Schools, laboratories and hobby builders want a small tank-style tracked robot chassis that drives straight from the kit and then carries their own camera, arm or sensors. Our buyer is a robotics distributor that sells the kit by post. Its customers build it at a desk with hex keys, a screwdriver and pliers, and must be able to repair a track or wheel with the same tools.

It runs on dry indoor floors, carpet and hard ground, with some dust. It is driven from a phone and turns on the spot. Both tracks must stay still while the control starts, and stop if the radio link is lost.

The top must take a 9 g servo (body 22.5 x 11.8 mm, screws 28 mm apart). Servos and sensors have three-pin plugs of 2.54 mm pitch.

We are a general light-engineering firm with machining, printing, sheet work and finishing. Outside suppliers cast, mould, forge, extrude, press, form wire, cut gears and assemble electronics.

| Target | Value |
|---|---|
| Volume | 2,000 a year |
| Payload on top | 5 kg |
| Length x width x height | at most 310 x 290 x 150 mm |
| Mass with battery | at most 1.5 kg |
| Supply | 7.4 V nominal, 20 W rated, without attachments |
| Run time at 20 W | at least 45 min |
| Speed on the level, loaded | at least 0.2 m/s |
| Slope, loaded | 10° |
| Step, unloaded | 25 mm |
| Ground clearance | at least 15 mm |
| Plugs usable at once | 2 servos, 2 sensors |
| Cost of parts | at most 90 euros |

## Design

**What five kilograms asks of each track**

At the limits the vehicle weighs 6.5 kg, or 64 N. I assume a rolling resistance of a tenth of the weight.

- Level: 6.4 N, so 3.2 N a track.
- 10° slope: 11.1 + 6.3 = 17.4 N, so 8.7 N a track.
- Turning on the spot, friction 0.5, 166 mm of track on the ground, tracks 210 mm apart: 0.5 x 64 x 0.166 / 4 / 0.21 = 6.3 N, plus 3.2 N rolling, so 9.5 N a track.

A 20-tooth sprocket of 7.7 mm pitch has a pitch radius of 24.6 mm, so the turn needs 0.23 N m. A bought 25 mm gearmotor gives 0.29 N m rated and 150 rpm free at 9 V. On nearly empty cells (6 V) it runs free at 100 rpm. The level load takes off about 13 rpm, which leaves 87 rpm, or 0.22 m/s.

Stalled, the motor could give 0.93 N m. The drive electronics limit it to about 0.42 N m, which is 17 N of track pull. That figure sizes the running gear.

**Keeping ground knocks off the gearbox**

| Choice | Taken | Rejected, and why |
|---|---|---|
| Sprocket | high, behind a raised idler | At road-wheel height: up to 32 N of ground load would hang on the gearbox bush, and the motor's underside would be 15.7 mm up. Swapped with the idler: about 136° of wrap, but it meets every step first |
| Track | pinned links | One-piece belt: any damage means a new belt, and it wants tension that the bush would carry |
| Frame | deck and two side plates | One folded channel: wheels and motors could not be built up on flat plates |
| Wheels | pairs of sheet discs | Turned wheels: ten at even 3 euros would take a third of the cost aim |
| Sheet | 2 mm aluminium | Steel: even at half the thickness the vehicle comes to about 1.6 kg |

The high sprocket has a price. The track bends over it by only atan(17.5/82) + atan(50.5/137) = 32°, and teeth stand 18° apart, so about two knuckles are seated. Each flank is therefore an arc about the next pin, which stands square to the pull. The sprocket also overhangs the gearbox boss by 26.5 mm, so 17 N puts 0.45 N m on the bush. The track is set straight, not tight.

The motors lie on one line. Each reaches 67.8 mm inward, and 16.4 mm remains between their tails.

The front run rises at 32° from the first road wheel to the idler, so a 25 mm step meets a slope.

**Hanging wheels on a 2 mm plate**

Each wheel turns on a stub axle held by one M4 screw through the side plate. On the plain axles the worst load is at the idler in reverse, with 17 N in both runs: at most 34 N, 27 mm from the plate, or 0.92 N m. The rear wheel, driving forwards, has the same pull and up to 16 N of weight: about 40 N, or 1.1 N m. At 1.5 N m the screw clamps with about 1.5 / (0.2 x 0.004) = 1,900 N, and the seat starts to lift at 1,900 N x 1.15 mm = 2.2 N m.

The rear axle sits in a 4.2 mm slot, where a 6.5 mm seat would rest on two strips 1 mm wide. It gets a 12 mm collar, and its screw a washer. Even at the slot's rear end, the collar's seat starts to lift only at about 1.4 N m. The slot's 5 mm changes the loop by about 9.7 mm, more than one link, so a worn track can lose a link and be tightened again.

The deck spans 137 mm between screw rows. With 50 N along its middle, the 123 mm of metal left between the openings sees 50 x 137 / 4 / 82 = 21 MPa and sags about 0.5 mm.

**Pieces and how they are made**

| Piece | A year | Material | Process, and what it asks |
|---|---|---|---|
| Deck, side plates | 2,000 each | aluminium 5052-H32 | laser and brake; 2 mm inside radius, gold anodised |
| Wheel disc | 40,000 | aluminium 5052-H32 | stamped; one disc for all wheels, bearing seat reamed |
| Sprocket discs | 4,000 each | aluminium 5052-H32 | laser; tooth form needs no die |
| Axle | 16,000 | stainless steel 304 | cold formed, then finish turned |
| Tension axle | 4,000 | stainless steel 304 | turned; too few for forming tools |
| Coupling | 4,000 | aluminium 6061-T6 | turned, flat milled |
| Track link | 320,000 | acetal | moulded; side cores form the pin holes |
| Track pin | 320,000 | stainless steel 304 | headed from 1.5 mm wire, tip knurled |
| Motor shield | 2,000 | FR4 | two-layer board, placed by machine |

Bearings, spacers, lamps, screws, the WiFi module and the cell holder are bought.

**Power, radio and wires on the roof**

Forty-five minutes at 20 W is 15 Wh. Two protected 18650 cells hold 7.4 V x 2.6 Ah = 19.2 Wh. Their open holder lies across the rear half of the deck, where they change by hand.

The motor shield stands 7 mm over the front half, and a WiFi module plugs in above it. Its 8.5 mm sockets let a USB plug pass over the screw terminals. The drive enables are held low while the module starts. Its software must drop them when the link is lost.

Motor leads rise through a 14.5 mm deck hole and encoder leads through the cross slot. No cable passes a moving joint.

**Building and mending it**

1. At the works, press the bearings into the discs and the clinch nuts into the plates, fit the lamps to the deck and solder on their leads. The motor shield comes soldered. The customer does the rest.
2. Build wheels and sprockets, and fit them and the motor to each plate.
3. Bring the encoder leads up through the cross slot and plug them in under the shield. Fit shield and holder to the deck, then join deck and plates with eight M3 screws from above.
4. Pin up the tracks, close them round the wheels, draw the rear axle back and clamp it.
5. Plug in the motors and wire the terminals, then plug in the WiFi module and put in the cells.

A wheel comes off with one M2 screw once its track is open. A track pin is drawn with pliers.

**Check against the brief**

| Target | Verdict |
|---|---|
| 2,000 a year | met by the processes chosen |
| 5 kg payload | deck stress and axle clamping met by calculation; bush life to be tested |
| Size | met: about 280 x 262 x 136 mm, rear axle fully back |
| Mass | met on an estimate of 1.35 kg; to be weighed |
| 7.4 V, 20 W | met: motors 2 x 1.2 A x 7.4 V = 17.8 W, the rest for boards and lamps |
| 45 min | met with new cells: 19.2 / 20 = 58 min |
| 0.2 m/s | met by calculation: 0.22 m/s at 6 V; rolling resistance to be tested |
| 10° slope | torque met by calculation: 0.21 of 0.29 N m; the acetal track's grip must reach tan 10° = 0.18, to be tested |
| Turning on the spot | met at friction 0.5; at 0.8 it needs 0.33 N m, above the rating, so only briefly: this needs a stronger motor, unless the buyer agrees to short turns |
| 25 mm step | to be tested |
| Clearance | met: 19 mm under the side plates |
| 9 g servo | met: opening 25 x 12 mm, notch centres 28.7 mm apart |
| Plugs | met: 2 servos and 2 sensors, of which one must be analogue; most other sensor pins share signals with the drives |
| Still at start, stop on lost link | to be tested with the software, as is driving from a phone |
| Repair with hand tools | met, if spare wheel discs come with their bearings pressed in |
| 90 euros | not costed, so the parts must be priced before release; served by one stamped disc for all wheels, one link for both sides and bought motors |

Weak spots that remain:

- With two knuckles seated and side plates that spring a little, the pull at which the track jumps must be tested.
- The electronics fill much of the deck, so a wide payload needs posts over 25 mm high.
- The deck's larger opening clears a standard servo's body, but its notch centres are 45.9 mm apart and such screws stand about 49 mm apart. That servo needs a clamp bar.
- The deck's wire holes have no grommets, and the board, terminals and cells stand open to dust. Grommets, a thin sleeve on the encoder leads (their plugs leave no room for an edging in the 3 mm cross slot) and a cover must still be added.
- The axle screws need 1.5 N m, which a customer with a plain hex key must judge by feel. That stays open: the buyer must be asked whether a torque key can join the kit.

design.py (build123d, millimetres) builds the pieces and their assembly, and ends with product, the parts list, where each made piece names the folder of its shop programs. Its other words: bodies: what moves as one, the first standing still; joins: how the copies of a body hold; joints: a tree, each at 0 in the pose drawn; couples: gears, screws, belts and cables; rolls: how it runs on the floor; cables: drawn only; order: each copy with the way it comes from, and how far; show: about six seconds of the product at work; along: threaded on before the wire is fixed; carries: the load of its use; yearly: how many are made in a year; spec: the ratings, loads, sizes and flows of such a product; drives: what moves each axis; tools: tool points with their payload. Part 1 of 2:

FILE: design.py
"""Tracked aluminium tank chassis. The headlights look toward -y, and the vehicle's left side is +x."""
import cmath
import math

from build123d import *


SHEET = 2  # deck, side plates and all discs
BEND_R = 2  # inside radius of lip and tabs
M3_CLEAR, M4_CLEAR = 3.4, 4.3
CHAMFER = 0.3
THREAD_PITCH = {2: 0.4, 2.5: 0.45, 3: 0.5, 4: 0.7}
DRILL_PAST, DRILL_POINT = 3, 118  # pitches of core hole under a thread; the drill's angle
SIDES = {"left": 1, "right": -1}

# Track link: x across from the middle of the wheels, y along from its own pin, z away from the wheels
PITCH, LINKS = 7.7, 80
KNUCKLE_R = 1.8
HINGE_GAP = 0.2  # between the knuckles of two links, and round them
TRACK_IN, TRACK_OUT, HINGE_OUT = -17.5, 26, 23.8
SHOE_IN = -13.4  # the inner sprocket disc runs beside this edge, between the stubs
TOOTH_WINDOW = (12.2, 16.6)  # for the outer sprocket disc
TAIL_KNUCKLES = [(-9, -3), (2, 7), (17.6, 21.6)]  # these turn on the next link's pin
HEAD_KNUCKLES = list(zip([TRACK_IN] + [b + HINGE_GAP for a, b in TAIL_KNUCKLES], [a - HINGE_GAP for a, b in TAIL_KNUCKLES] + [HINGE_OUT]))
SHOE_FROM, SHOE_TO = KNUCKLE_R + HINGE_GAP, PITCH - KNUCKLE_R - HINGE_GAP
GROUSER_W, GROUSER_TOP, GROUSER_END = 2.2, 3.4, 1.2
NOTCHES, NOTCH_W, NOTCH_DEPTH = (-6, 4.5, 14.4), 3, 0.5
RIBS = [(-12.9, -12), (-7, -8.4), (-4.9, -3.6), (2.6, 2.6), (7.8, 6.4), (10.4, 11.7), (17.1, 18.2), (22.2, 21)]  # x at the grouser, x at the tail
RIB_W, RIB_TOP = 1, 1.4
HORN_X, HORN_H, HORN_ROOT, HORN_TIP = 7, 4.5, (1.8, 3.2), (1.2, 1.4)  # guide horns, between the wheel discs
PIN_D, PIN_L, PIN_HEAD_D, PIN_HEAD_H, PIN_HEAD_R = 1.5, 37, 2.4, 0.6, 0.2
PIN_TIGHT, PIN_FREE = 1.47, 1.7  # the hole that grips the pin's knurled tip, and all others; pins go in and out with pliers
PIN_PLAY = (PIN_FREE - PIN_D) / 2
PIN_HOLES = (PIN_PLAY, PITCH - PIN_PLAY)  # set in by their play, so that a taut track has the sprocket's pitch

# Wheels and sprockets
WHEEL_D = 46
WHEEL_GAP, WHEEL_SPACER_R = 17, 8
SPROCKET_GAP, SPROCKET_SPACER_R = 28, 10
TEETH, TOOTH_TIP_D = 20, 53
TOOTH_PLAY, TOOTH_TIP_R = 0.5, 1.3  # from a flank to its knuckle; only two knuckles are seated, so the flanks stand square to the pull
PITCH_R = PITCH / 2 / math.sin(math.pi / TEETH)
TOOTH_ROOT_R, TOOTH_ROOT_FILLET = PITCH_R - KNUCKLE_R, 1.6
SPOKES, WINDOW_R, WINDOW_ANGLE, WINDOW_CORNER = 3, (10.5, 17.5), 75, 1
INDEX_R, INDEX_D = 17.5, 3
SPACER_AF, SPACER_THREAD = 4.7, 7.5
BEARING_BORE, BEARING_D, BEARING_W, BEARING_INNER_D, BEARING_FLANGE_D, BEARING_FLANGE_W = 4, 8, 3, 5.2, 9.2, 0.6  # MF84ZZ
BEARING_SEAT_D = BEARING_D - 0.01  # a light press; the flanges, between the axle's shoulder and washer, hold the wheel
AXLE_D, AXLE_SHOULDER_D, AXLE_SHOULDER_L, JOURNAL_D = 6.5, 5, 0.6, 3.99
AXLE_SEAT_BREAK = 0.1  # a small one leaves the most seat; axle screws are tightened to 1.5 N m
COLLAR_D, COLLAR_T, SLOT_WASHER_T = 12, 1.5, 0.8  # the rear axle's collar and its screw's washer span the tension slot
WHEEL_END_PLAY, WASHER_T = 0.3, 0.3
AXLE_M4_DEPTH, AXLE_M2_DEPTH = 7.5, 4.5
COUPLING_D, COUPLING_L, COUPLING_FLAT, COUPLING_PLAY = 9, 40, 3.5, 0.1  # the flat from the axis
COUPLING_BORE_DEPTH, COUPLING_M4_DEPTH = 13, 9.5
SET_SCREWS_AT, SET_SCREW_L = (3.5, 7.5), 4

# Where the running gear stands
PLATE_X = 76  # inner face of a side plate
TRACK_X = 105  # middle of wheels and sprocket
AXLE_Z = GROUSER_TOP + KNUCKLE_R + WHEEL_D / 2
WHEEL_1_Y, WHEEL_STEP = -60.5, 55
FIXED_WHEELS_Y = [WHEEL_1_Y + k * WHEEL_STEP for k in range(3)]
IDLER_Y, IDLER_RISE = -113, 33  # a rise is a height above the road wheels' axes
MOTOR_Y, MOTOR_RISE = -31, 50.5
DECK_RISE = 81  # its underside
DECK_Z = AXLE_Z + DECK_RISE
DECK_TOP = DECK_Z + SHEET
SLOT_Y, SLOT_TRAVEL, AXLE_SLOT_W = 106, 5, 4.2  # the rear axle tensions the track
WHEEL_HALF = WHEEL_GAP / 2 + SHEET + BEARING_FLANGE_W  # over the bearing flanges
AXLE_STANDOFF = TRACK_X - WHEEL_HALF - PLATE_X - SHEET
AXLE_L = AXLE_STANDOFF + 2 * WHEEL_HALF + WHEEL_END_PLAY
COUPLING_X = TRACK_X + SPROCKET_GAP / 2 - COUPLING_L

# Side plate: along the vehicle, and up from the road wheels' axes
TAB_Y, TAB_X = (23.5, 69.5), 63.5
TAB_L, TAB_MIDDLE, TAB_STRAIGHT = TAB_Y[1] - TAB_Y[0], sum(TAB_Y) / 2, PLATE_X - BEND_R - TAB_X
TAB_ROOT = DECK_RISE - SHEET - BEND_R  # where the tabs' bend begins
PLATE_TOP, PLATE_BOTTOM, PLATE_TAIL = TAB_ROOT - 1.5, -9, 119.5
PLATE_CORNERS = [(-TAB_Y[1], 54, 8), (-128, 36.5, 7), (-70.5, PLATE_BOTTOM, 12), (PLATE_TAIL, PLATE_BOTTOM, 8), (PLATE_TAIL, 12, 8), (TAB_Y[1], 29.5, 15)]  # along, up, radius
MOTOR_HOLE_D = 7.5
CLINCH_D, CLINCH_H, CLINCH_SHANK_D, CLINCH_SHANK_L = 6.3, 1.5, 4.2, 0.9  # self-clinching M3 nuts under the tabs
GRID = 8  # pitch of vents and spare holes
VENT_GROUPS, VENT_RISE, VENT_L, VENT_W, VENT_LEAN = (-76, -27.5, 27.5), 23, 15, 2.4, 13
SPARE_Y, SPARE_RISE, SPARE_COLUMNS = 16.5, 58, 6

# Deck
DECK_W, DECK_L, DECK_R = 153, 196, 10
LIP_W, LIP_DEPTH, LIP_R = 106, 32, 14
LIP_Y = -DECK_L / 2 - BEND_R - SHEET  # its front face
LAMP_X, LAMP_DROP, LAMP_HOLE_D = 30, 16.5, 12.2
FRAME_SCREW_X, FRAME_SCREW_Y = 68.5, (-62.5, -32.5, 32.5, 62.5)
HOLE_D, SMALL_HOLE_D, WIRE_HOLE_D, CABLE_HOLE_D = 3.6, 2.8, 7.5, 14.5
HOLES_FOURFOLD = [(65.5, 88.5), (63.7, 55.3), (63.7, 39.5), (49.8, 55.3), (49.8, 39.5), (44.8, 62.5), (44.8, 32.5), (FRAME_SCREW_X, 10.2)]
WIRE_HOLE, CABLE_HOLE = (37.2, -47.3), (44.3, 0)
HOLES_PAIRED = {HOLE_D: [(41.7, -15.8), (41.7, -78.2), (7, 57.2)], WIRE_HOLE_D: [WIRE_HOLE, (31.5, -71.2)], CABLE_HOLE_D: [CABLE_HOLE],
                SMALL_HOLE_D: [(21.2, -15.5), (21.2, -63), (10.5, 42.2), (10.5, 28.3), (3.5, 35.3), (10.5, 35.3), (17.5, 35.3)]}
HOLDER_Y, CELL_STEP = 52.2, 20  # the battery holder has a screw under each cell
HOLES_CENTRED = {CABLE_HOLE_D: [75], HOLE_D: [HOLDER_Y + CELL_STEP / 2, HOLDER_Y, HOLDER_Y - CELL_STEP / 2, 26.8]}
HOLES_SHIELD = [(-19.4, -22.3), (-19.4, -50.2), (24.4, -37.1)]
HOLES_SINGLE = [*HOLES_SHIELD, (-26.5, -15.5), (-26.5, -63), (24.4, -22.3), (24.4, -30.1), (24.4, -58), (11.6, -38.3)]  # for controller boards
LONG_SLOT_Y, LONG_SLOT_L, LONG_SLOT_W = 88.5, 84.5, 4
SLOT_W = 3
CROSS_SLOT_Y, CROSS_SLOT_L = -45.7, 30
SIDE_SLOTS, SIDE_SLOT_L = [(59, 0), (33.8, 32.2)], 23
CORNER_SLOT, CORNER_SLOT_L = (59, 81.2), 19.5
SERVO_Y, SERVO_L, SERVO_W, SERVO_NOTCH_SPAN, SERVO_NOTCH_STEP, SERVO_NOTCH_W = 8.3, 41, 21.5, 49.5, 10, 3.6
SERVO_RELIEF = 2.7  # for its lead, between the notches at the left end
MICRO_Y, MICRO_L, MICRO_W, MICRO_NOTCH_SPAN, MICRO_NOTCH_W = -75.5, 25, 12, 31.5, 2.8  # takes a 9 g micro servo

# 25 mm gearmotor: z along the shaft from the gearbox's face
GEARBOX_D, GEARBOX_L, GEARBOX_PLATE = 25, 23, 2.4
CAN_D, CAN_L, CAN_WALL, CAN_END = 24.4, 30.8, 0.8, 2.5
CAP_L, CAP_WALL = 14, 1
TAIL_Z = -GEARBOX_L - CAN_L
BOSS_D, BOSS_H = 7, 2.5
SHAFT_D, SHAFT_FLAT, SHAFT_L, SHAFT_FLAT_L, SHAFT_PLAY = 4, 1.5, 14.5, 11, 0.02  # the flat from the axis
MOTOR_SCREW_STEP, MOTOR_THREAD = 17, 4.5
GEAR_RATIO, SHAFT_INSIDE = 75, 16
PINION_Z = -SHAFT_INSIDE - 0.3
ROTOR_D, ROTOR_L, ROTOR_SHAFT_D, PINION_D, PINION_L, MAGNET_L = 16.4, 15, 2, 4.8, 5, 18
ENCODER_BOARD_Z, ENCODER_BOARD_T, ENCODER_DISC_D, ENCODER_DISC_Z, ENCODER_DISC_T = TAIL_Z - 3, 1.2, 13, TAIL_Z - 6.5, 3
MOTOR_SOCKET_Z = TAIL_Z - 8.5
MOTOR_SOCKET_SEAT = 10  # from the axis

# Plugs of 2 mm pitch (JST PH) at the motors, and of 1 mm pitch (JST SH) for the encoders, which pass the deck's cross slot
PH_POLES, PH_PITCH, PH_W, PH_H, PH_FLOOR, PH_WALL, PH_PLUG_TOP = 6, 2, 4.5, 6, 1.5, 0.6, 8
SH_POLES, SH_PITCH, SH_W, SH_H, SH_FLOOR, SH_WALL, SH_PLUG_W, SH_PLUG_TOP = 4, 1, 2.9, 4.25, 1.3, 0.5, 2.8, 6.3
SH_PLUG_L = (SH_POLES + 1) * SH_PITCH
PLUG_GRIP = 0.03  # of plugs and pins in their sockets

# Headlight: z forward from the lip's face
LAMP_THREAD_D, LAMP_THREAD_L, BEZEL_D, BEZEL_L = 12, 11, 13.5, 7
LAMP_WASHER_D, LAMP_WASHER_T, LAMP_NUT_AF, LAMP_NUT_T = 18, 1.2, 14, 2.5
LED_D, LED_L, LED_LEAD_STEP, LED_LEAD_L = 8, 11, 2.54, 3
LED_SEAT = -4
LAMP_Z = DECK_TOP - LAMP_DROP

# Motor shield: on the front half of the deck; what stands on it is placed from its middle
SHIELD_L, SHIELD_W, SHIELD_T, SHIELD_R, SHIELD_HOLE_D = 59, 43, 1.6, 2, 2.7
SHIELD_AT, SHIELD_STANDOFF, STANDOFF_AF, STANDOFF_STUD, STANDOFF_THREAD = (-1.5, -40.3), 7, 5, 6, 5
TERMINAL_AT, TERMINAL_POLES, TERMINAL_PITCH, TERMINAL_HOLE = (-25.4, 0), 8, 5, 1.3
TERMINAL_FRONT, TERMINAL_BACK, TERMINAL_H, TERMINAL_WIRE_Z = 4, 3.6, 10, 3.6
WIFI_AT, WIFI_L, WIFI_W, WIFI_T, WIFI_ROWS, WIFI_PINS = (4.3, 8.5), 49, 26, 1.6, 22.86, 15  # NodeMCU
HEADER_PITCH, HEADER_W, HEADER_PIN, HEADER_HOLE, HEADER_OUT, HEADER_TAIL = 2.54, 2.5, 0.64, 1, 6, 3
SOCKET_H = 8.5  # a micro-B plug up to 7.5 thick passes over the terminal block
FIELD_Y, PORT_Y = -17.2, -10.2  # the pin field (signal, supply and ground, from the rear) and the single row behind it
BATTERY_HEADER_X, SERVO_HEADER_X, IO_HEADER_X = -18.7, -6.6, 0.1  # their first columns
HEADERS = {"Servo header": (SERVO_HEADER_X, FIELD_Y, 2, 3), "IO header": (IO_HEADER_X, FIELD_Y, 11, 3), "Battery header": (BATTERY_HEADER_X, FIELD_Y, 1, 3),  # x, y, columns, rows
           "Supply header": (SERVO_HEADER_X, PORT_Y, 2, 1), "Serial header": (IO_HEADER_X, PORT_Y, 6, 1), "Sensor header": (IO_HEADER_X + 7 * HEADER_PITCH, PORT_Y, 4, 1)}
ENCODER_SOCKETS_X, ENCODER_SOCKET_Y = {"left": 8.5, "right": 0.5}, -6  # on the underside, over the deck's cross slot
SWITCH_AT, SWITCH_W, SWITCH_H, SWITCH_TOP, SWITCH_TRAVEL = (-12.3, -17.3), 7, 7.2, 12, 2.5
SWITCH_PITCH, SWITCH_ROWS, SWITCH_HOLE = 2.54, 5, 0.9  # as on the data sheet of the switch bought; other makes have their pins at 2

# Holder for two 18650 cells: across the rear half of the deck, open side up
HOLDER_L, HOLDER_W, HOLDER_H, HOLDER_FLOOR, HOLDER_END, HOLDER_SIDE = 76, 41, 18, 3, 1.3, 1.2  # only its end walls have the full height
HOLDER_EAR_H, HOLDER_NOTCH_H, HOLDER_NOTCH_L, HOLDER_SCALLOP_H, HOLDER_SCALLOP_R = 16, 13, 21.5, 12.5, 4  # each side wall: two ears, parted from the ends by scallops
HOLDER_RIB_H, HOLDER_RIB_RAMP = 13.5, 5  # between the cells; it rises to the ears' height at both ends
HOLDER_HEAD_Z, HOLDER_HEAD_D = HOLDER_FLOOR - 1, 6.72  # the screws' heads lie below the floor, clear of the cells
HOLDER_LEAD_Z = 4.5  # where its leads leave the right end
CELL_D, CELL_L, CONTACT_D, CONTACT_T, CONTACT_STUD, EYELET_D, EYELET_HEAD_D = 18.4, 69, 10, 0.4, 0.8, 3, 5
CELL_Z, CELL_PLUS = HOLDER_FLOOR + CELL_D / 2, HOLDER_L / 2 - HOLDER_END - CONTACT_T - CONTACT_STUD

POWER_D, LAMP_LEAD_D, SIGNAL_D = 1.4, 1, 0.8  # leads

ON_FLOOR = (Align.CENTER, Align.CENTER, Align.MIN)
HANGING = (Align.CENTER, Align.CENTER, Align.MAX)


def both(x, y):
    return [(-x, y), (x, y)]


def all_four(x, y):
    return both(x, y) + both(x, -y)


def row(count, pitch):
    return [(k - (count - 1) / 2) * pitch for k in range(count)]


def point_length(d):
    return d / 2 / math.tan(math.radians(DRILL_POINT / 2))


def drilled_hole(d, depth):
    """Cuts a blind hole that ends in the drill's point."""
    Cylinder(d / 2, depth, align=HANGING, mode=Mode.SUBTRACT)
    with Locations((0, 0, -depth)):
        Cone(0, d / 2, point_length(d), align=HANGING, mode=Mode.SUBTRACT)


def tapped_hole(d, depth):
    """Cuts a blind thread, at its major diameter, over its core hole."""
    drilled_hole(d - THREAD_PITCH[d], depth + DRILL_PAST * THREAD_PITCH[d])
    Cylinder(d / 2, depth, align=HANGING, mode=Mode.SUBTRACT)


# ---------------------------------------------------------------- frame

def deck_sketch():
    with BuildSketch() as top:
        RectangleRounded(DECK_W, DECK_L, DECK_R)
        with Locations(*[p for x, y in HOLES_FOURFOLD for p in all_four(x, y)], *[p for y in FRAME_SCREW_Y for p in both(FRAME_SCREW_X, y)]):
            Circle(HOLE_D / 2, mode=Mode.SUBTRACT)
        for d, pairs in HOLES_PAIRED.items():
            with Locations(*[p for x, y in pairs for p in both(x, y)]):
                Circle(d / 2, mode=Mode.SUBTRACT)
        for d, places in HOLES_CENTRED.items():
            with Locations(*[(0, y) for y in places]):
                Circle(d / 2, mode=Mode.SUBTRACT)
        with Locations(*HOLES_SINGLE):
            Circle(SMALL_HOLE_D / 2, mode=Mode.SUBTRACT)
        with Locations((0, LONG_SLOT_Y), (0, -LONG_SLOT_Y)):
            SlotOverall(LONG_SLOT_L, LONG_SLOT_W, mode=Mode.SUBTRACT)
        with Locations((0, CROSS_SLOT_Y)):
            SlotOverall(CROSS_SLOT_L, SLOT_W, mode=Mode.SUBTRACT)
        with Locations(*[p for x, y in SIDE_SLOTS for p in both(x, y)]):
            SlotOverall(SIDE_SLOT_L, SLOT_W, rotation=90, mode=Mode.SUBTRACT)
        for x, y in all_four(*CORNER_SLOT):
            with Locations((x, y)):
                SlotOverall(CORNER_SLOT_L, SLOT_W, rotation=-45 if x * y > 0 else 45, mode=Mode.SUBTRACT)
        with Locations((0, SERVO_Y)):
            Rectangle(SERVO_L, SERVO_W, mode=Mode.SUBTRACT)
            with GridLocations(0, SERVO_NOTCH_STEP, 1, 2):
                SlotOverall(SERVO_NOTCH_SPAN, SERVO_NOTCH_W, mode=Mode.SUBTRACT)
            Rectangle(SERVO_L / 2 + SERVO_RELIEF, SERVO_NOTCH_STEP, align=(Align.MIN, Align.CENTER), mode=Mode.SUBTRACT)
        with Locations((0, MICRO_Y)):
            Rectangle(MICRO_L, MICRO_W, mode=Mode.SUBTRACT)
            SlotOverall(MICRO_NOTCH_SPAN, MICRO_NOTCH_W, mode=Mode.SUBTRACT)
    return top.sketch


def lip_sketch():
    """The straight part of the lip, hanging from y = 0."""
    with BuildSketch() as lip:
        Rectangle(LIP_W, LIP_DEPTH - SHEET - BEND_R, align=(Align.CENTER, Align.MAX))
        fillet(lip.vertices().group_by(Axis.Y)[0], LIP_R)
        with Locations(*both(LAMP_X, SHEET + BEND_R - LAMP_DROP)):
            Circle(LAMP_HOLE_D / 2, mode=Mode.SUBTRACT)
    return lip.sketch


def make_deck():
    top, lip = deck_sketch(), lip_sketch()
    with BuildPart() as deck:
        extrude(top, amount=SHEET)
        with BuildSketch(Plane.XZ.offset(DECK_L / 2)):
            Rectangle(LIP_W, SHEET, align=(Align.CENTER, Align.MIN))
        revolve(axis=Axis((0, -DECK_L / 2, -BEND_R), (1, 0, 0)), revolution_arc=90)
        extrude(Plane((0, LIP_Y + SHEET, -BEND_R), (1, 0, 0), (0, -1, 0)) * lip, amount=SHEET)
    return deck.part


def side_plate_sketch():
    with BuildSketch() as web:
        Polygon((-TAB_Y[1], TAB_ROOT), *[corner[:2] for corner in PLATE_CORNERS], (TAB_Y[1], TAB_ROOT), align=None)
        for along, up, radius in PLATE_CORNERS:
            fillet(web.vertices().sort_by_distance((along, up, 0))[0], radius)
        with Locations((0, PLATE_TOP)):  # relief between the tabs
            Rectangle(2 * TAB_Y[0], SHEET, align=(Align.CENTER, Align.MIN), mode=Mode.SUBTRACT)
        with Locations((IDLER_Y, IDLER_RISE), *[(y, 0) for y in FIXED_WHEELS_Y]):
            Circle(M4_CLEAR / 2, mode=Mode.SUBTRACT)
        with Locations((SLOT_Y, 0)):
            SlotCenterToCenter(SLOT_TRAVEL, AXLE_SLOT_W, mode=Mode.SUBTRACT)
        with Locations((MOTOR_Y, MOTOR_RISE)):  # face of a 25 mm gearmotor: 7 mm boss, two M3 17 apart
            Circle(MOTOR_HOLE_D / 2, mode=Mode.SUBTRACT)
            with GridLocations(MOTOR_SCREW_STEP, 0, 2, 1):
                Circle(M3_CLEAR / 2, mode=Mode.SUBTRACT)
        with Locations((SPARE_Y, SPARE_RISE)), GridLocations(GRID, GRID, SPARE_COLUMNS, 2):
            Circle(M3_CLEAR / 2, mode=Mode.SUBTRACT)
        with Locations(*[(y, VENT_RISE) for y in VENT_GROUPS]), GridLocations(GRID, 0, 3, 1):
            SlotOverall(VENT_L, VENT_W, rotation=90 + VENT_LEAN, mode=Mode.SUBTRACT)
    return web.sketch


def tab_sketch():
    """The straight parts of both tabs, rising from y = 0."""
    with BuildSketch() as tabs:
        with Locations(*both(TAB_MIDDLE, TAB_STRAIGHT / 2)):
            Rectangle(TAB_L, TAB_STRAIGHT)
        fillet(tabs.vertices().group_by(Axis.Y)[-1], 1)
        with Locations(*[(y, PLATE_X - BEND_R - FRAME_SCREW_X) for y in FRAME_SCREW_Y]):
            Circle(CLINCH_SHANK_D / 2, mode=Mode.SUBTRACT)
    return tabs.sketch


def make_left_side_plate():
    web, tabs = side_plate_sketch(), tab_sketch()
    with BuildPart() as plate:
        extrude(web, amount=SHEET)
        with BuildSketch(Plane.XZ.offset(-TAB_ROOT)), Locations(*both(TAB_MIDDLE, SHEET / 2)):
            Rectangle(TAB_L, SHEET)
        revolve(axis=Axis((0, TAB_ROOT, -BEND_R), (-1, 0, 0)), revolution_arc=90)
        extrude(Plane((0, DECK_RISE - SHEET, -BEND_R), (1, 0, 0), (0, 1, 0)) * tabs, amount=SHEET)
    return plate.part


def make_right_side_plate():
    left = make_left_side_plate()
    with BuildPart() as plate:
        add(left)
        mirror(about=Plane.YZ, mode=Mode.REPLACE)
    return plate.part


# ---------------------------------------------------------------- wheels and sprockets

def disc_openings(spacer_r):
    """Three windows, a spacer hole in each spoke, and the index hole that lines two discs up."""
    half = math.radians(WINDOW_ANGLE / 2)
    with BuildSketch() as window:
        Circle(WINDOW_R[1])
        Circle(WINDOW_R[0], mode=Mode.SUBTRACT)
        Polygon((0, 0), *[(-WHEEL_D * math.cos(half), k * WHEEL_D * math.sin(half)) for k in (1, -1)], align=None, mode=Mode.INTERSECT)
        fillet(window.vertices(), WINDOW_CORNER)
    with BuildSketch() as openings:
        with PolarLocations(0, SPOKES):
            add(window.sketch)
        with PolarLocations(spacer_r, SPOKES):
            Circle(M3_CLEAR / 2)
        with Locations((INDEX_R, 0)):
            Circle(INDEX_D / 2)
    return openings.sketch


def make_wheel_disc():
    openings = disc_openings(WHEEL_SPACER_R)
    with BuildPart() as disc:
        with BuildSketch():
            Circle(WHEEL_D / 2)
            add(openings, mode=Mode.SUBTRACT)
        extrude(amount=SHEET)
        Hole(BEARING_SEAT_D / 2)  # seat of an MF84 bearing, reamed
    return disc.part


def sprocket_sketch():
    openings = disc_openings(SPROCKET_SPACER_R)
    chord, flank = PITCH_R * math.cos(math.pi / TEETH), PITCH - KNUCKLE_R - TOOTH_PLAY
    with BuildSketch() as tooth:  # each flank is an arc about the next pin, as on a roller chain's sprocket
        Rectangle(TOOTH_TIP_D / 2, PITCH, align=(Align.MIN, Align.CENTER))
        for y in row(2, PITCH):
            with Locations((chord, y)):
                Circle(flank, mode=Mode.INTERSECT)
        fillet(tooth.vertices().group_by(Axis.X)[-1], TOOTH_TIP_R)
        Rectangle(chord, 2 * flank - PITCH, align=(Align.MIN, Align.CENTER))
    with BuildSketch() as blank:
        Circle(TOOTH_ROOT_R)
        with PolarLocations(0, TEETH):
            add(tooth.sketch)
        fillet([v for v in blank.vertices() if math.hypot(v.X, v.Y) < TOOTH_ROOT_R + 0.01], TOOTH_ROOT_FILLET)
        add(openings, mode=Mode.SUBTRACT)
    return blank.sketch


def make_inner_sprocket_disc():
    blank = sprocket_sketch()
    with BuildPart() as disc:
        extrude(blank, amount=SHEET)
        with BuildSketch():  # D hole, driven by the coupling's flat
            Circle(COUPLING_D / 2 + COUPLING_PLAY)
            with Locations((COUPLING_FLAT + COUPLING_PLAY, 0)):
                Rectangle(COUPLING_D, COUPLING_D, align=(Align.MIN, Align.CENTER), mode=Mode.SUBTRACT)
        extrude(amount=SHEET, mode=Mode.SUBTRACT)
    return disc.part


def make_outer_sprocket_disc():
    blank = sprocket_sketch()
    with BuildPart() as disc:
        extrude(blank, amount=SHEET)
        Hole(M4_CLEAR / 2)
    return disc.part


def stub_axle(collar):
    with BuildPart() as axle:
        if collar:
            Cylinder(COLLAR_D / 2, COLLAR_T, align=ON_FLOOR)
        Cylinder(AXLE_D / 2, AXLE_STANDOFF - AXLE_SHOULDER_L, align=ON_FLOOR)
        Cylinder(AXLE_SHOULDER_D / 2, AXLE_STANDOFF, align=ON_FLOOR)  # bears on the inner ring only
        Cylinder(JOURNAL_D / 2, AXLE_L, align=ON_FLOOR)  # for two MF84 bearings
        chamfer(axle.edges().sort_by(Axis.Z)[0], AXLE_SEAT_BREAK)
        chamfer(axle.edges().sort_by(Axis.Z)[-1], CHAMFER)
        with Locations(Plane.XY.reverse()):
            tapped_hole(4, AXLE_M4_DEPTH)
        with Locations((0, 0, AXLE_L)):
            tapped_hole(2, AXLE_M2_DEPTH)
    return axle.part


def make_axle():
    return stub_axle(collar=False)


def make_tension_axle():
    return stub_axle(collar=True)


def make_coupling():
    with BuildPart() as coupling:
        Cylinder(COUPLING_D / 2, COUPLING_L, align=ON_FLOOR)
        with Locations(Plane.XY.reverse()):  # for the gearmotor's 4 mm D shaft
            drilled_hole(SHAFT_D, COUPLING_BORE_DEPTH)
        rims = coupling.edges().filter_by(GeomType.CIRCLE).group_by(Axis.Z)
        chamfer(rims[0] + rims[-1], CHAMFER)
        with Locations((0, 0, COUPLING_L)):
            tapped_hole(4, COUPLING_M4_DEPTH)
        with Locations((COUPLING_FLAT, 0, 0)):
            Box(COUPLING_D, COUPLING_D, COUPLING_L, align=(Align.MIN, Align.CENTER, Align.MIN), mode=Mode.SUBTRACT)
        with Locations(*[Plane((0, 0, z), z_dir=(-1, 0, 0)) for z in SET_SCREWS_AT]):
            Cylinder(3 / 2, COUPLING_D, align=ON_FLOOR, mode=Mode.SUBTRACT)  # M3
    return coupling.part


def spacer(length):
    """Hexagon standoff with an M3 thread in each end."""
    with BuildPart() as post:
        with BuildSketch():
            RegularPolygon(SPACER_AF / 2, 6, major_radius=False, rotation=30)
        extrude(amount=length)
        with Locations((0, 0, 0), (0, 0, length - SPACER_THREAD)):
            Cylinder(3 / 2, SPACER_THREAD, align=ON_FLOOR, mode=Mode.SUBTRACT)
    return post.part


def make_wheel_spacer():
    return spacer(WHEEL_GAP)


def make_sprocket_spacer():
    return spacer(SPROCKET_GAP)


def make_bearing_outer_ring():
    with BuildPart() as ring:
        Cylinder(BEARING_D / 2, BEARING_W, align=ON_FLOOR)
        chamfer(ring.edges().sort_by(Axis.Z)[-1], 0.15)
        Cylinder(BEARING_FLANGE_D / 2, BEARING_FLANGE_W, align=ON_FLOOR)
        Hole(BEARING_INNER_D / 2 + 0.05)
        with Locations((0, 0, 0), (0, 0, BEARING_W)):  # the shields lie below the faces
            Cylinder(BEARING_D / 2 - 0.5, 0.4, mode=Mode.SUBTRACT)
    return ring.part


def make_bearing_inner_ring():
    with BuildPart() as ring:
        Cylinder(BEARING_INNER_D / 2, BEARING_W, align=ON_FLOOR)
        Hole(BEARING_BORE / 2)
    return ring.part


# ---------------------------------------------------------------- track

def make_track_link():
    lugs = [(max(a, SHOE_IN), b, 0, SHOE_FROM) for a, b in HEAD_KNUCKLES] + [(a, b, SHOE_TO, PITCH) for a, b in TAIL_KNUCKLES]
    with BuildPart() as link:
        with BuildSketch():  # shoe
            for x0, x1, y0, y1 in [(SHOE_IN, TRACK_OUT, SHOE_FROM, SHOE_TO), *lugs]:
                with Locations((x0, y0)):
                    Rectangle(x1 - x0, y1 - y0, align=Align.MIN)
            with Locations((TOOTH_WINDOW[0], 0)):
                Rectangle(TOOTH_WINDOW[1] - TOOTH_WINDOW[0], PITCH, align=Align.MIN, mode=Mode.SUBTRACT)
        extrude(amount=-KNUCKLE_R)
        with BuildSketch(Plane.YZ.offset(TRACK_IN)):  # grouser, crowned about the pin
            Circle(GROUSER_TOP)
            Rectangle(GROUSER_W, GROUSER_TOP, align=(Align.CENTER, Align.MIN), mode=Mode.INTERSECT)
            Circle(KNUCKLE_R)
        extrude(amount=HINGE_OUT - TRACK_IN)
        for (_, a), (b, _) in zip(HEAD_KNUCKLES, HEAD_KNUCKLES[1:]):  # it bridges the knuckles of the link before
            with Locations((a, 0, 0)):
                Box(b - a, 2 * SHOE_FROM, 2 * SHOE_FROM, align=(Align.MIN, Align.CENTER, Align.CENTER), mode=Mode.SUBTRACT)
        with BuildSketch(Plane.XZ):  # notches and sloped ends
            with Locations(*[(x, GROUSER_TOP) for x in NOTCHES]):
                Trapezoid(NOTCH_W, NOTCH_DEPTH, 45, rotation=180, align=(Align.CENTER, Align.MIN))
            with Locations((TRACK_IN, GROUSER_TOP), (HINGE_OUT, GROUSER_TOP)):
                RegularPolygon(GROUSER_END, 4)
        extrude(amount=GROUSER_W, both=True, mode=Mode.SUBTRACT)
        for a, b in TAIL_KNUCKLES:
            with BuildSketch(Plane.YZ.offset(a)), Locations((PITCH, 0)):
                Circle(KNUCKLE_R)
            extrude(amount=b - a)
        with BuildSketch():  # slanted ribs
            for x0, x1 in RIBS:
                Polygon((x0 - RIB_W / 2, SHOE_FROM), (x0 + RIB_W / 2, SHOE_FROM), (x1 + RIB_W / 2, SHOE_TO), (x1 - RIB_W / 2, SHOE_TO), align=None)
        extrude(amount=RIB_TOP)
        for place in both(HORN_X, PITCH / 2):
            with BuildSketch(Plane.XY.offset(-KNUCKLE_R)), Locations(place):
                Rectangle(*HORN_ROOT)
            with BuildSketch(Plane.XY.offset(-KNUCKLE_R - HORN_H)), Locations(place):
                Rectangle(*HORN_TIP)
            loft()
        with BuildSketch(Plane.YZ.offset(HEAD_KNUCKLES[0][1])), Locations(*[(y, 0) for y in PIN_HOLES]):
            Circle(PIN_FREE / 2)
        extrude(amount=TRACK_OUT - TRACK_IN, mode=Mode.SUBTRACT)
        with BuildSketch(Plane.YZ.offset(TRACK_IN)):  # the inner knuckle grips the pin; a wire pushes it out from here
            Circle(PIN_TIGHT / 2)
        extrude(amount=HEAD_KNUCKLES[0][1] - TRACK_IN, mode=Mode.SUBTRACT)
    return link.part


def make_track_pin():
    with BuildPart() as pin:
        Cylinder(PIN_D / 2, PIN_L, align=ON_FLOOR)
        chamfer(pin.edges().sort_by(Axis.Z)[-1], CHAMFER)
        Cylinder(PIN_HEAD_D / 2, PIN_HEAD_H, align=HANGING)
        fillet(pin.edges().sort_by(Axis.Z)[0], PIN_HEAD_R)
    return pin.part


SPROCKET = complex(MOTOR_Y, AXLE_Z + MOTOR_RISE)  # points along the track are y + iz


def aim(pin, centre, hand):
    """Direction of a taut link that leaves this pin for a wheel; hand 1 is clockwise."""
    far = abs(centre - pin)
    if centre != SPROCKET:
        angle = math.asin(min((WHEEL_D / 2 + KNUCKLE_R) / far, 1))
    elif far > math.hypot(PITCH_R, PITCH):
        angle = math.asin(PITCH_R / far)
    else:  # the next knuckle seats between two teeth
        angle = math.acos((far ** 2 + PITCH ** 2 - PITCH_R ** 2) / (2 * far * PITCH))
    return (centre - pin) / far * cmath.exp(1j * hand * angle)


def lay(pin, wheels, hand):
    """The pins from this one round the wheels, up to where the track leaves for the last of them."""
    pins = [pin]
    for here, there in zip(wheels, wheels[1:]):
        while hand * cmath.phase(aim(pins[-1], there, hand) / aim(pins[-1], here, hand)) < 0:
            pins.append(pins[-1] + PITCH * aim(pins[-1], here, hand))
    return pins


def tensioned_track():
    """Draws the rear axle back in its slot until the upper run is straight. Gives the axle's y, the pins, and one that is seated."""
    start, low, high = complex(MOTOR_Y, GROUSER_TOP), SLOT_Y - SLOT_TRAVEL / 2, SLOT_Y + SLOT_TRAVEL / 2
    for _ in range(30):
        y = (low + high) / 2
        front = lay(start, [complex(WHEEL_1_Y, AXLE_Z), complex(IDLER_Y, AXLE_Z + IDLER_RISE), SPROCKET, complex(y, AXLE_Z)], 1)
        rear = lay(start, [complex(y, AXLE_Z), SPROCKET], -1)
        free, span = LINKS + 2 - len(front) - len(rear), rear[-1] - front[-1]
        low, high = (y, high) if abs(span) < free * PITCH else (low, y)
    return y, front + [front[-1] + span * k / free for k in range(1, free)] + rear[:0:-1], front[-1]


REAR_Y, PINS, SEATED_PIN = tensioned_track()
TOOTH_ANGLE = math.degrees(cmath.phase(SEATED_PIN - SPROCKET)) + 180 / TEETH
WHEELS = {"idler": (IDLER_Y, AXLE_Z + IDLER_RISE)} | {f"road wheel {k}": (y, AXLE_Z) for k, y in enumerate([*FIXED_WHEELS_Y, REAR_Y], 1)}


# ---------------------------------------------------------------- gearmotor, bought whole

def make_gearbox():
    with BuildPart() as gearbox:
        Cylinder(GEARBOX_D / 2, GEARBOX_L, align=HANGING)
        with BuildSketch(Plane.XZ), Locations((GEARBOX_D / 2, -GEARBOX_PLATE), (GEARBOX_D / 2, GEARBOX_PLATE - GEARBOX_L)):
            RegularPolygon(0.25, 4)  # seams between sleeve and end plates
        revolve(axis=Axis.Z, mode=Mode.SUBTRACT)
        Cylinder(BOSS_D / 2, BOSS_H, align=ON_FLOOR)
        with Locations((0, 0, BOSS_H)):
            Cylinder(SHAFT_D / 2, BOSS_H + SHAFT_INSIDE, align=HANGING, mode=Mode.SUBTRACT)
        with Locations((0, 0, -GEARBOX_L)):
            Cylinder(PINION_D / 2 + 0.3, GEARBOX_L - SHAFT_INSIDE, align=ON_FLOOR, mode=Mode.SUBTRACT)
        with GridLocations(MOTOR_SCREW_STEP, 0, 2, 1):
            Cylinder(3 / 2, MOTOR_THREAD, align=HANGING, mode=Mode.SUBTRACT)
    return gearbox.part


def make_output_shaft():
    with BuildPart() as shaft:
        with Locations((0, 0, SHAFT_L)):
            Cylinder((SHAFT_D - SHAFT_PLAY) / 2, SHAFT_L + SHAFT_INSIDE, align=HANGING)
        chamfer(shaft.edges().sort_by(Axis.Z)[-1], CHAMFER)
        with Locations((-SHAFT_FLAT, 0, SHAFT_L)):
            Box(SHAFT_D, SHAFT_D, SHAFT_FLAT_L, align=(Align.MAX, Align.CENTER, Align.MAX), mode=Mode.SUBTRACT)
    return shaft.part


def make_motor_can():
    with BuildPart() as can:
        with Locations((0, 0, TAIL_Z + CAN_L / 2)):
            Cylinder(CAN_D / 2, CAN_L)
            Cylinder(CAN_D / 2 - CAN_WALL, CAN_L - 2 * CAN_END, mode=Mode.SUBTRACT)
        with BuildSketch(Plane.XY.offset(-GEARBOX_L - CAN_END - 1)):  # two curved magnets
            Circle(CAN_D / 2 - CAN_WALL)
            Circle(ROTOR_D / 2 + 0.4, mode=Mode.SUBTRACT)
            Rectangle(CAN_D, ROTOR_D / 2, mode=Mode.SUBTRACT)
        extrude(amount=-MAGNET_L)
        Hole(ROTOR_SHAFT_D / 2 + SHAFT_PLAY)  # sleeve bearings
    return can.part


def make_motor_rotor():
    top = -GEARBOX_L - CAN_END - 1 - (MAGNET_L - ROTOR_L) / 2
    with BuildPart() as rotor:
        with BuildSketch(Plane.XY.offset(top)):  # three wound poles
            Circle(ROTOR_D / 2)
            with PolarLocations(ROTOR_D / 2, 3):
                Rectangle(ROTOR_D / 2, 1.8, mode=Mode.SUBTRACT)
        extrude(amount=-ROTOR_L)
        with Locations((0, 0, top - ROTOR_L)):  # commutator
            Cylinder(2.5, 6, align=HANGING)
        with Locations((0, 0, PINION_Z)):
            Cylinder(PINION_D / 2, PINION_L, align=HANGING)
            Cylinder(ROTOR_SHAFT_D / 2, PINION_Z - ENCODER_DISC_Z, align=HANGING)
        with Locations((0, 0, ENCODER_DISC_Z)):  # the encoder's magnet disc
            Cylinder(ENCODER_DISC_D / 2, ENCODER_DISC_T, align=HANGING)
    return rotor.part


def make_encoder_board():
    with BuildPart() as board:
        with Locations((0, 0, ENCODER_BOARD_Z)):
            Cylinder(GEARBOX_D / 2 - CAP_WALL, ENCODER_BOARD_T, align=HANGING)
            with GridLocations(0, 18.3, 1, 2):  # the motor's two terminals
                Box(2, 0.5, TAIL_Z - ENCODER_BOARD_Z, align=ON_FLOOR)
            with PolarLocations(ENCODER_DISC_D / 2 + 1.5, 2, start_angle=135, angular_range=180):  # two Hall sensors, a quarter turn apart
                Box(1.5, 4, ENCODER_BOARD_Z - ENCODER_DISC_Z + ENCODER_DISC_T, align=HANGING)
        Hole(ROTOR_SHAFT_D)
    return board.part


def make_encoder_cap():
    with BuildPart() as cap:
        with Locations((0, 0, TAIL_Z)):
            Cylinder(GEARBOX_D / 2, CAP_L, align=HANGING)
            fillet(cap.edges().sort_by(Axis.Z)[0], 1)
            Cylinder(GEARBOX_D / 2 - CAP_WALL, CAP_L - CAP_WALL, align=HANGING, mode=Mode.SUBTRACT)
        with Locations((MOTOR_SOCKET_SEAT, 0, MOTOR_SOCKET_Z)):
            Box(PH_H, (PH_POLES + 1) * PH_PITCH, PH_W, align=(Align.MIN, Align.CENTER, Align.CENTER), mode=Mode.SUBTRACT)
    return cap.part


def make_motor_socket():
    with BuildPart() as socket:
        Box((PH_POLES + 1) * PH_PITCH, PH_W, PH_H, align=ON_FLOOR)
        with Locations((0, 0, PH_FLOOR)):
            Box((PH_POLES + 1) * PH_PITCH - 2 * PH_WALL, PH_W - 2 * PH_WALL, PH_H, align=ON_FLOOR, mode=Mode.SUBTRACT)
            Box(PH_PITCH, PH_W, PH_H, align=(Align.CENTER, Align.MAX, Align.MIN), mode=Mode.SUBTRACT)  # keyway
    return socket.part


def make_motor_plug():
    with BuildPart() as plug:
        with Locations((0, 0, PH_FLOOR)):
            Box((PH_POLES + 1) * PH_PITCH - 2 * PH_WALL + PLUG_GRIP, PH_W - 2 * PH_WALL, PH_PLUG_TOP - PH_FLOOR, align=ON_FLOOR)
            Box(PH_PITCH - 0.2, PH_W / 2, PH_PLUG_TOP - PH_FLOOR, align=(Align.CENTER, Align.MAX, Align.MIN))  # key
        with Locations((0, 0, PH_PLUG_TOP)):  # finger ledge
            Box((PH_POLES + 1) * PH_PITCH, PH_W, 0.8, align=HANGING)
    return plug.part


def make_encoder_socket():
    with BuildPart() as socket:
        Box(SH_PLUG_L + 2 * SH_WALL, SH_W, SH_H, align=ON_FLOOR)
        with Locations((0, 0, SH_FLOOR)):
            Box(SH_PLUG_L, SH_W - 2 * SH_WALL, SH_H, align=ON_FLOOR, mode=Mode.SUBTRACT)
            Box(SH_PITCH, SH_W, SH_H, align=(Align.CENTER, Align.MAX, Align.MIN), mode=Mode.SUBTRACT)  # keyway
        with Locations((0, SH_W / 2)), GridLocations(SH_PITCH, 0, SH_POLES, 1):  # solder tails
            Box(0.2, 1.4, 0.2, align=ON_FLOOR)
    return socket.part


def make_encoder_plug():
    with BuildPart() as plug:
        with Locations((0, 0, SH_FLOOR)):
            Box(SH_PLUG_L + PLUG_GRIP, SH_W - 2 * SH_WALL, SH_PLUG_TOP - SH_FLOOR, align=ON_FLOOR)
            Box(SH_PITCH - 0.2, SH_PLUG_W / 2, SH_PLUG_TOP - SH_FLOOR, align=(Align.CENTER, Align.MAX, Align.MIN))  # key
        with Locations((0, 0, SH_PLUG_TOP)):  # grip
            Box(SH_PLUG_L + PLUG_GRIP, SH_PLUG_W, 1.5, align=HANGING)
    return plug.part


# ---------------------------------------------------------------- headlights, bought

def make_lamp_holder():
    with BuildPart() as holder:
        with Locations((0, 0, LAMP_WASHER_T)):
            Cylinder(BEZEL_D / 2, BEZEL_L, align=ON_FLOOR)
            chamfer(holder.edges().sort_by(Axis.Z)[-1], 0.4)
            Cylinder(LAMP_THREAD_D / 2, LAMP_WASHER_T + LAMP_THREAD_L, align=HANGING)
        with Locations((0, 0, LAMP_WASHER_T + BEZEL_L)):  # reflector
            Cone(LED_D / 2, BEZEL_D / 2 - 0.9, BEZEL_L - 1, align=HANGING, mode=Mode.SUBTRACT)
        with Locations((0, 0, LED_SEAT)):
            Cylinder(LED_D / 2, LED_L, align=ON_FLOOR, mode=Mode.SUBTRACT)
        Hole(LED_LEAD_STEP)
    return holder.part


def make_lamp_led():
    with BuildPart() as led:
        with Locations((0, 0, LED_SEAT)):
            Cylinder(LED_D / 2, LED_L - LED_D / 2, align=ON_FLOOR)
            with GridLocations(0, LED_LEAD_STEP, 1, 2):
                Box(0.5, 0.5, LAMP_THREAD_L + LED_SEAT + LED_LEAD_L, align=HANGING)
        with Locations((0, 0, LED_SEAT + LED_L - LED_D / 2)):
            Sphere(LED_D / 2)
    return led.part


def washer(outside, bore, thickness):
    with BuildPart() as ring:
        Cylinder(outside / 2, thickness, align=ON_FLOOR)
        Hole(bore / 2)
    return ring.part


def nut(d, across_flats, height):
    with BuildPart() as body:
        Cylinder(0.58 * across_flats, height, align=ON_FLOOR)
        chamfer(body.edges().filter_by(GeomType.CIRCLE), 0.07 * across_flats)
        with BuildSketch():
            RegularPolygon(across_flats / 2, 6, major_radius=False)
        extrude(amount=height, mode=Mode.INTERSECT)
        Hole(d / 2)
    return body.part


def make_lamp_washer():
    return washer(LAMP_WASHER_D, LAMP_HOLE_D, LAMP_WASHER_T)


def make_lamp_nut():
    return nut(LAMP_THREAD_D, LAMP_NUT_AF, LAMP_NUT_T)


# ---------------------------------------------------------------- motor shield and what stands on it

SHIELD_HOLES = [(x - SHIELD_AT[0], y - SHIELD_AT[1]) for x, y in HOLES_SHIELD]
TERMINAL_PINS = [(TERMINAL_AT[0], TERMINAL_AT[1] - v) for v in row(TERMINAL_POLES, TERMINAL_PITCH)]
WIFI_PIN_PLACES = [(WIFI_AT[0] - s * u, WIFI_AT[1] + s * WIFI_ROWS / 2) for s in (1, -1) for u in row(WIFI_PINS, HEADER_PITCH)]
SWITCH_PINS = [(SWITCH_AT[0] + u, SWITCH_AT[1] + v) for v in row(2, SWITCH_ROWS) for u in row(3, SWITCH_PITCH)]
HEADER_PINS = {name: [(x + k * HEADER_PITCH, y - v) for v in row(rows, HEADER_PITCH) for k in range(columns)] for name, (x, y, columns, rows) in HEADERS.items()}
ALL_HEADER_PINS = [pin for pins in HEADER_PINS.values() for pin in pins]


def make_motor_shield():
    with BuildPart() as board:
        with BuildSketch():
            RectangleRounded(SHIELD_L, SHIELD_W, SHIELD_R)
            for d, places in [(SHIELD_HOLE_D, SHIELD_HOLES), (TERMINAL_HOLE, TERMINAL_PINS), (HEADER_HOLE, WIFI_PIN_PLACES + ALL_HEADER_PINS), (SWITCH_HOLE, SWITCH_PINS)]:
                with Locations(*places):
                    Circle(d / 2, mode=Mode.SUBTRACT)
        extrude(amount=SHIELD_T)
    return board.part


def make_shield_standoff():
    with BuildPart() as post:  # M2.5, male-female
        with BuildSketch():
            RegularPolygon(STANDOFF_AF / 2, 6, major_radius=False, rotation=30)
        extrude(amount=SHIELD_STANDOFF)
        Cylinder(2.5 / 2, SHIELD_STANDOFF + STANDOFF_STUD, align=ON_FLOOR)
        chamfer(post.edges().sort_by(Axis.Z)[-1], CHAMFER)
        Cylinder(2.5 / 2, STANDOFF_THREAD, align=ON_FLOOR, mode=Mode.SUBTRACT)
    return post.part

def make_terminal_block():
    with BuildPart() as housing:
        with BuildSketch(Plane.YZ):
            Polygon((-TERMINAL_FRONT, 0), (TERMINAL_BACK, 0), (TERMINAL_BACK, 6.4), (TERMINAL_BACK - 0.4, TERMINAL_H), (1.4 - TERMINAL_FRONT, TERMINAL_H), (-TERMINAL_FRONT, 6.4), align=None)
        extrude(amount=TERMINAL_POLES * TERMINAL_PITCH / 2, both=True)
        with GridLocations(TERMINAL_PITCH, 0, TERMINAL_POLES, 1):
            with Locations((0, -TERMINAL_FRONT, 1.2)):  # room for the clamp, open to the wire
                Box(3.8, TERMINAL_FRONT + 2.4, 5.2, align=(Align.CENTER, Align.MIN, Align.MIN), mode=Mode.SUBTRACT)
            with Locations((0, 0, 6)):
                Cylinder(1.9, TERMINAL_H, align=ON_FLOOR, mode=Mode.SUBTRACT)
            Cylinder(0.5, 4, mode=Mode.SUBTRACT)
            with Locations((0, TERMINAL_BACK - 1, TERMINAL_H)):  # for a test probe
                Cylinder(0.4, 2, align=HANGING, mode=Mode.SUBTRACT)
        with Locations((0, 0, TERMINAL_H)):  # seam between its two halves
            Box(0.4, 2 * TERMINAL_FRONT, 0.6, align=HANGING, mode=Mode.SUBTRACT)
    return housing.part


def make_terminal_clamp():
    with BuildPart() as clamp:
        with Locations((0, 0, 1.2)):
            Box(3.8, 4.8, 5.2, align=ON_FLOOR)
            Cylinder(0.5, 5, align=HANGING)
        with Locations((0, 0, TERMINAL_WIRE_Z)):
            Box(2.4, 6, 3.2, mode=Mode.SUBTRACT)
        with Locations((0, 0, 6.4)):  # screw head
            Cylinder(1.8, 2.4, align=ON_FLOOR)
        with Locations((0, 0, 8.8)):
            Box(4, 0.6, 1.6, mode=Mode.SUBTRACT)
    return clamp.part


def header_bar(name):
    """The plastic of a pin header, from its first column."""
    _, _, columns, rows = HEADERS[name]
    with BuildPart() as bar:
        with Locations(((columns - 1) * HEADER_PITCH / 2, 0)):
            Box(columns * HEADER_PITCH, rows * HEADER_PITCH, HEADER_W, align=ON_FLOOR)
            with GridLocations(HEADER_PITCH, HEADER_PITCH, columns, rows):
                Box(HEADER_PIN, HEADER_PIN, HEADER_W, align=ON_FLOOR, mode=Mode.SUBTRACT)
    return bar.part


def make_servo_header():
    return header_bar("Servo header")


def make_io_header():
    return header_bar("IO header")


def make_battery_header():
    return header_bar("Battery header")


def make_supply_header():
    return header_bar("Supply header")


def make_serial_header():
    return header_bar("Serial header")


def make_sensor_header():
    return header_bar("Sensor header")


def make_header_pin():
    with BuildPart() as pin:
        with Locations((0, 0, -HEADER_TAIL)):
            Box(HEADER_PIN, HEADER_PIN, HEADER_TAIL + HEADER_W + HEADER_OUT, align=ON_FLOOR)
    return pin.part


def make_wifi_socket():
    with BuildPart() as strip:
        Box(WIFI_PINS * HEADER_PITCH, HEADER_W, SOCKET_H, align=ON_FLOOR)
        with GridLocations(HEADER_PITCH, 0, WIFI_PINS, 1):
            Box(0.6, 0.3, 3, align=HANGING)
            with Locations((0, 0, SOCKET_H)):
                Box(HEADER_PIN, HEADER_PIN - PLUG_GRIP, 6.5, align=HANGING, mode=Mode.SUBTRACT)
    return strip.part


def make_wifi_board():
    with BuildPart() as board:
        with BuildSketch(Plane.XY.offset(HEADER_W)):
            RectangleRounded(WIFI_L, WIFI_W, 2)
            with GridLocations(WIFI_L - 5, WIFI_W - 5, 2, 2):
                Circle(1.5, mode=Mode.SUBTRACT)
        extrude(amount=WIFI_T)
        with GridLocations(0, WIFI_ROWS, 1, 2):
            Box(WIFI_PINS * HEADER_PITCH, HEADER_W, HEADER_W, align=ON_FLOOR)
            with GridLocations(HEADER_PITCH, 0, WIFI_PINS, 1):
                Box(HEADER_PIN, HEADER_PIN, HEADER_OUT, align=HANGING)
        with Locations((0, 0, HEADER_W + WIFI_T)):
            for x, y, length, width, height in [(12.5, 0, 24, 16, 0.8), (-11, 0, 5, 5, 0.9), (-4.5, -4, 3.5, 6.5, 1.6)]:  # ESP-12 with its aerial, USB bridge, regulator
                with Locations((x, y)):
                    Box(length, width, height, align=ON_FLOOR)
    return board.part


def make_wifi_can():
    with BuildPart() as metal:
        with Locations((0, 0, HEADER_W + WIFI_T)):
            with Locations((9, 0, 0.8)):  # the radio's screen
                Box(15, 12, 2.4, align=ON_FLOOR)
            with Locations((2.8 - WIFI_L / 2, 0, 1.3)):  # micro USB socket
                Box(5.6, 7.5, 2.6)
                with Locations((-0.5, 0)):
                    Box(5.6, 6.9, 2, mode=Mode.SUBTRACT)
            with Locations((6.5 - WIFI_L / 2, 0)), GridLocations(0, 13.5, 1, 2):  # reset and flash keys
                Box(4, 3, 1.5, align=ON_FLOOR)
                Cylinder(0.8, 2, align=ON_FLOOR)
            with GridLocations(HEADER_PITCH, WIFI_ROWS, WIFI_PINS, 2):  # soldered ends of the pins
                Cone(0.9, HEADER_PIN / 2, 1.2, align=ON_FLOOR)
    return metal.part


def make_main_switch():
    with BuildPart() as body:
        Box(SWITCH_W, SWITCH_W, SWITCH_H, align=ON_FLOOR)
        chamfer(body.faces().sort_by(Axis.Z)[-1].edges(), CHAMFER)
        with Locations((0, 0, SWITCH_H)):
            Box(3.2, 3.2, 3, mode=Mode.SUBTRACT)
        with Locations((0, 0, SWITCH_H - 0.7)):  # room for the stem's foot
            Box(4.2, 4.2, SWITCH_TRAVEL + 1.2, align=HANGING, mode=Mode.SUBTRACT)
        with GridLocations(SWITCH_PITCH, SWITCH_ROWS, 3, 2):
            Box(0.6, 0.3, 3.5, align=HANGING)
    return body.part


def make_switch_stem():
    with BuildPart() as stem:
        with Locations((0, 0, SWITCH_H - 1.75)):
            Box(4, 4, 1, align=ON_FLOOR)
            Box(3, 3, SWITCH_TOP - SWITCH_H + 1.75, align=ON_FLOOR)
        chamfer(stem.faces().sort_by(Axis.Z)[-1].edges(), CHAMFER)
    return stem.part


# ---------------------------------------------------------------- battery, bought

HOLDER_HOLES = [(0, y) for y in row(2, CELL_STEP)]
HOLDER_INSIDE = HOLDER_L / 2 - HOLDER_END  # from the middle to an end wall
HOLDER_LEADS = [(HOLDER_INSIDE, y, HOLDER_LEAD_Z) for y in row(2, CELL_STEP)[::-1]]  # plus, minus
CELL_PLACES = [Rot(0, 0, turn) * Pos(CELL_PLUS, CELL_STEP / 2, CELL_Z) * Rot(0, 90, 0) * Pos(0, 0, -CELL_L) for turn in (0, 180)]


def make_cell_holder():
    outer_r = (HOLDER_W - CELL_STEP) / 2
    inner_r, rib_end = outer_r - HOLDER_SIDE, HOLDER_INSIDE - 2 * CONTACT_T
    with BuildPart() as tray:
        with BuildSketch(Plane.YZ):  # floor and side walls, which curve in over the cells and hold them
            Rectangle(HOLDER_W, CELL_Z, align=(Align.CENTER, Align.MIN))
            with Locations((0, CELL_Z)):
                SlotCenterToCenter(CELL_STEP, 2 * outer_r)
                SlotCenterToCenter(CELL_STEP, 2 * inner_r, mode=Mode.SUBTRACT)
            with Locations((0, HOLDER_FLOOR)):
                Rectangle(CELL_STEP, CELL_D, align=(Align.CENTER, Align.MIN), mode=Mode.SUBTRACT)
            Rectangle(HOLDER_W, HOLDER_FLOOR, align=(Align.CENTER, Align.MIN))
            Rectangle(2 * HOLDER_W, HOLDER_EAR_H, align=(Align.CENTER, Align.MIN), mode=Mode.INTERSECT)
        extrude(amount=HOLDER_INSIDE, both=True)
        with BuildSketch(Plane.XZ) as notches:  # room for fingers in the middle, and a scallop beside each end
            with Locations((0, HOLDER_EAR_H)):
                Trapezoid(HOLDER_NOTCH_L, HOLDER_EAR_H - HOLDER_NOTCH_H, 55, rotation=180, align=(Align.CENTER, Align.MIN))
            fillet(notches.vertices().group_by(Axis.Y)[0], 1.5)
            with Locations(*both(HOLDER_INSIDE - HOLDER_SCALLOP_R, HOLDER_SCALLOP_H + HOLDER_SCALLOP_R)):
                Circle(HOLDER_SCALLOP_R)
        extrude(amount=HOLDER_W, both=True, mode=Mode.SUBTRACT)
        with GridLocations(HOLDER_L - HOLDER_END, 0, 2, 1):  # raised ends
            Box(HOLDER_END, HOLDER_W, HOLDER_H, align=ON_FLOOR)
        fillet(tray.edges().filter_by(Axis.X).group_by(Axis.Z)[-1], 2)
        with BuildSketch(Plane.XZ):  # rib between the cells
            Polygon((0, 0), (rib_end, 0), (rib_end, HOLDER_EAR_H), (rib_end - HOLDER_RIB_RAMP, HOLDER_RIB_H), (0, HOLDER_RIB_H), align=None)
            mirror(about=Plane.YZ)
        extrude(amount=CELL_STEP / 2 - inner_r, both=True)
        with Locations((0, 0, HOLDER_HEAD_Z)), Locations(*HOLDER_HOLES):  # for ISO 10642 M3
            Cylinder(HOLDER_HEAD_D / 2, HOLDER_FLOOR, align=ON_FLOOR, mode=Mode.SUBTRACT)
            CounterSinkHole(M3_CLEAR / 2, HOLDER_HEAD_D / 2, counter_sink_angle=90)
        with BuildSketch(Plane.YZ), Locations(*both(CELL_STEP / 2, CELL_Z)):  # for the contacts' eyelets
            Circle(EYELET_D / 2)
        extrude(amount=HOLDER_L, both=True, mode=Mode.SUBTRACT)
        with Locations(*[Plane(at, z_dir=(1, 0, 0)) for at in HOLDER_LEADS]):
            Cylinder(POWER_D / 2 + 0.2, HOLDER_END, align=ON_FLOOR, mode=Mode.SUBTRACT)
    return tray.part


def make_cell_contacts():
    room = HOLDER_INSIDE - CONTACT_T + CELL_PLUS - CELL_L  # behind a cell's minus end; the spring is drawn pressed in
    coil = Helix(pitch=room / 3, height=room, radius=CONTACT_D / 2 - 0.5, cone_angle=-math.degrees(math.atan(2.7 / room)))
    with BuildPart() as spring:
        with BuildSketch(Plane(coil @ 0, z_dir=coil % 0)):
            Circle(0.35)
        sweep(path=coil, is_frenet=True)
    with BuildPart() as contacts:
        with PolarLocations(0, 2), Locations((0, CELL_STEP / 2, CELL_Z)):
            with Locations(*[Plane((s * HOLDER_INSIDE, 0, 0), z_dir=(s, 0, 0)) for s in (1, -1)]):  # a plate, riveted to the end wall
                Cylinder(CONTACT_D / 2, CONTACT_T, align=HANGING)
                Cylinder(EYELET_D / 2, HOLDER_END, align=ON_FLOOR)
                with Locations((0, 0, HOLDER_END)):
                    Cylinder(EYELET_HEAD_D / 2, CONTACT_T, align=ON_FLOOR)
            with Locations(Location((CELL_PLUS, 0, 0), (0, 90, 0))):
                Cylinder(3, CONTACT_STUD, align=ON_FLOOR)
            with Locations(Location((CONTACT_T - HOLDER_INSIDE, 0, 0), (0, 90, 0))):
                add(spring.part)
        with Locations((CONTACT_T / 2 - HOLDER_INSIDE, 0, CELL_Z)):  # strap that puts the cells in series
            Box(CONTACT_T, CELL_STEP, 3)
    return contacts.part


def make_cell():
    with BuildPart() as cell:
        Cylinder(CELL_D / 2, CELL_L - 1.2, align=ON_FLOOR)
        chamfer(cell.edges().filter_by(GeomType.CIRCLE), 0.4)
        Cylinder(3.3, CELL_L, align=ON_FLOOR)
    return cell.part


# ---------------------------------------------------------------- screws

def screw(d, length, head_d, head_h, key, crown):
    with BuildPart() as body:
        Cylinder(head_d / 2, head_h, align=ON_FLOOR)
        fillet(body.edges().sort_by(Axis.Z)[-1], crown)
        Cylinder(d / 2, length, align=HANGING)
        chamfer(body.edges().sort_by(Axis.Z)[0], 0.12 * d)
        with BuildSketch(Plane.XY.offset(head_h)):
            RegularPolygon(key / 2, 6, major_radius=False)
        extrude(amount=-0.55 * head_h, mode=Mode.SUBTRACT)
    return body.part


def cap_screw(d, length):
    """ISO 4762."""
    head_d, key = {2: (3.8, 1.5), 3: (5.5, 2.5), 4: (7, 3)}[d]
    return screw(d, length, head_d, d, key, d / 10)


def make_shield_screw():
    return screw(2.5, 6, 4.7, 1.4, 1.5, 1.2)  # ISO 7380


def make_shield_nut():
    return nut(2.5, 5, 2)  # ISO 4032
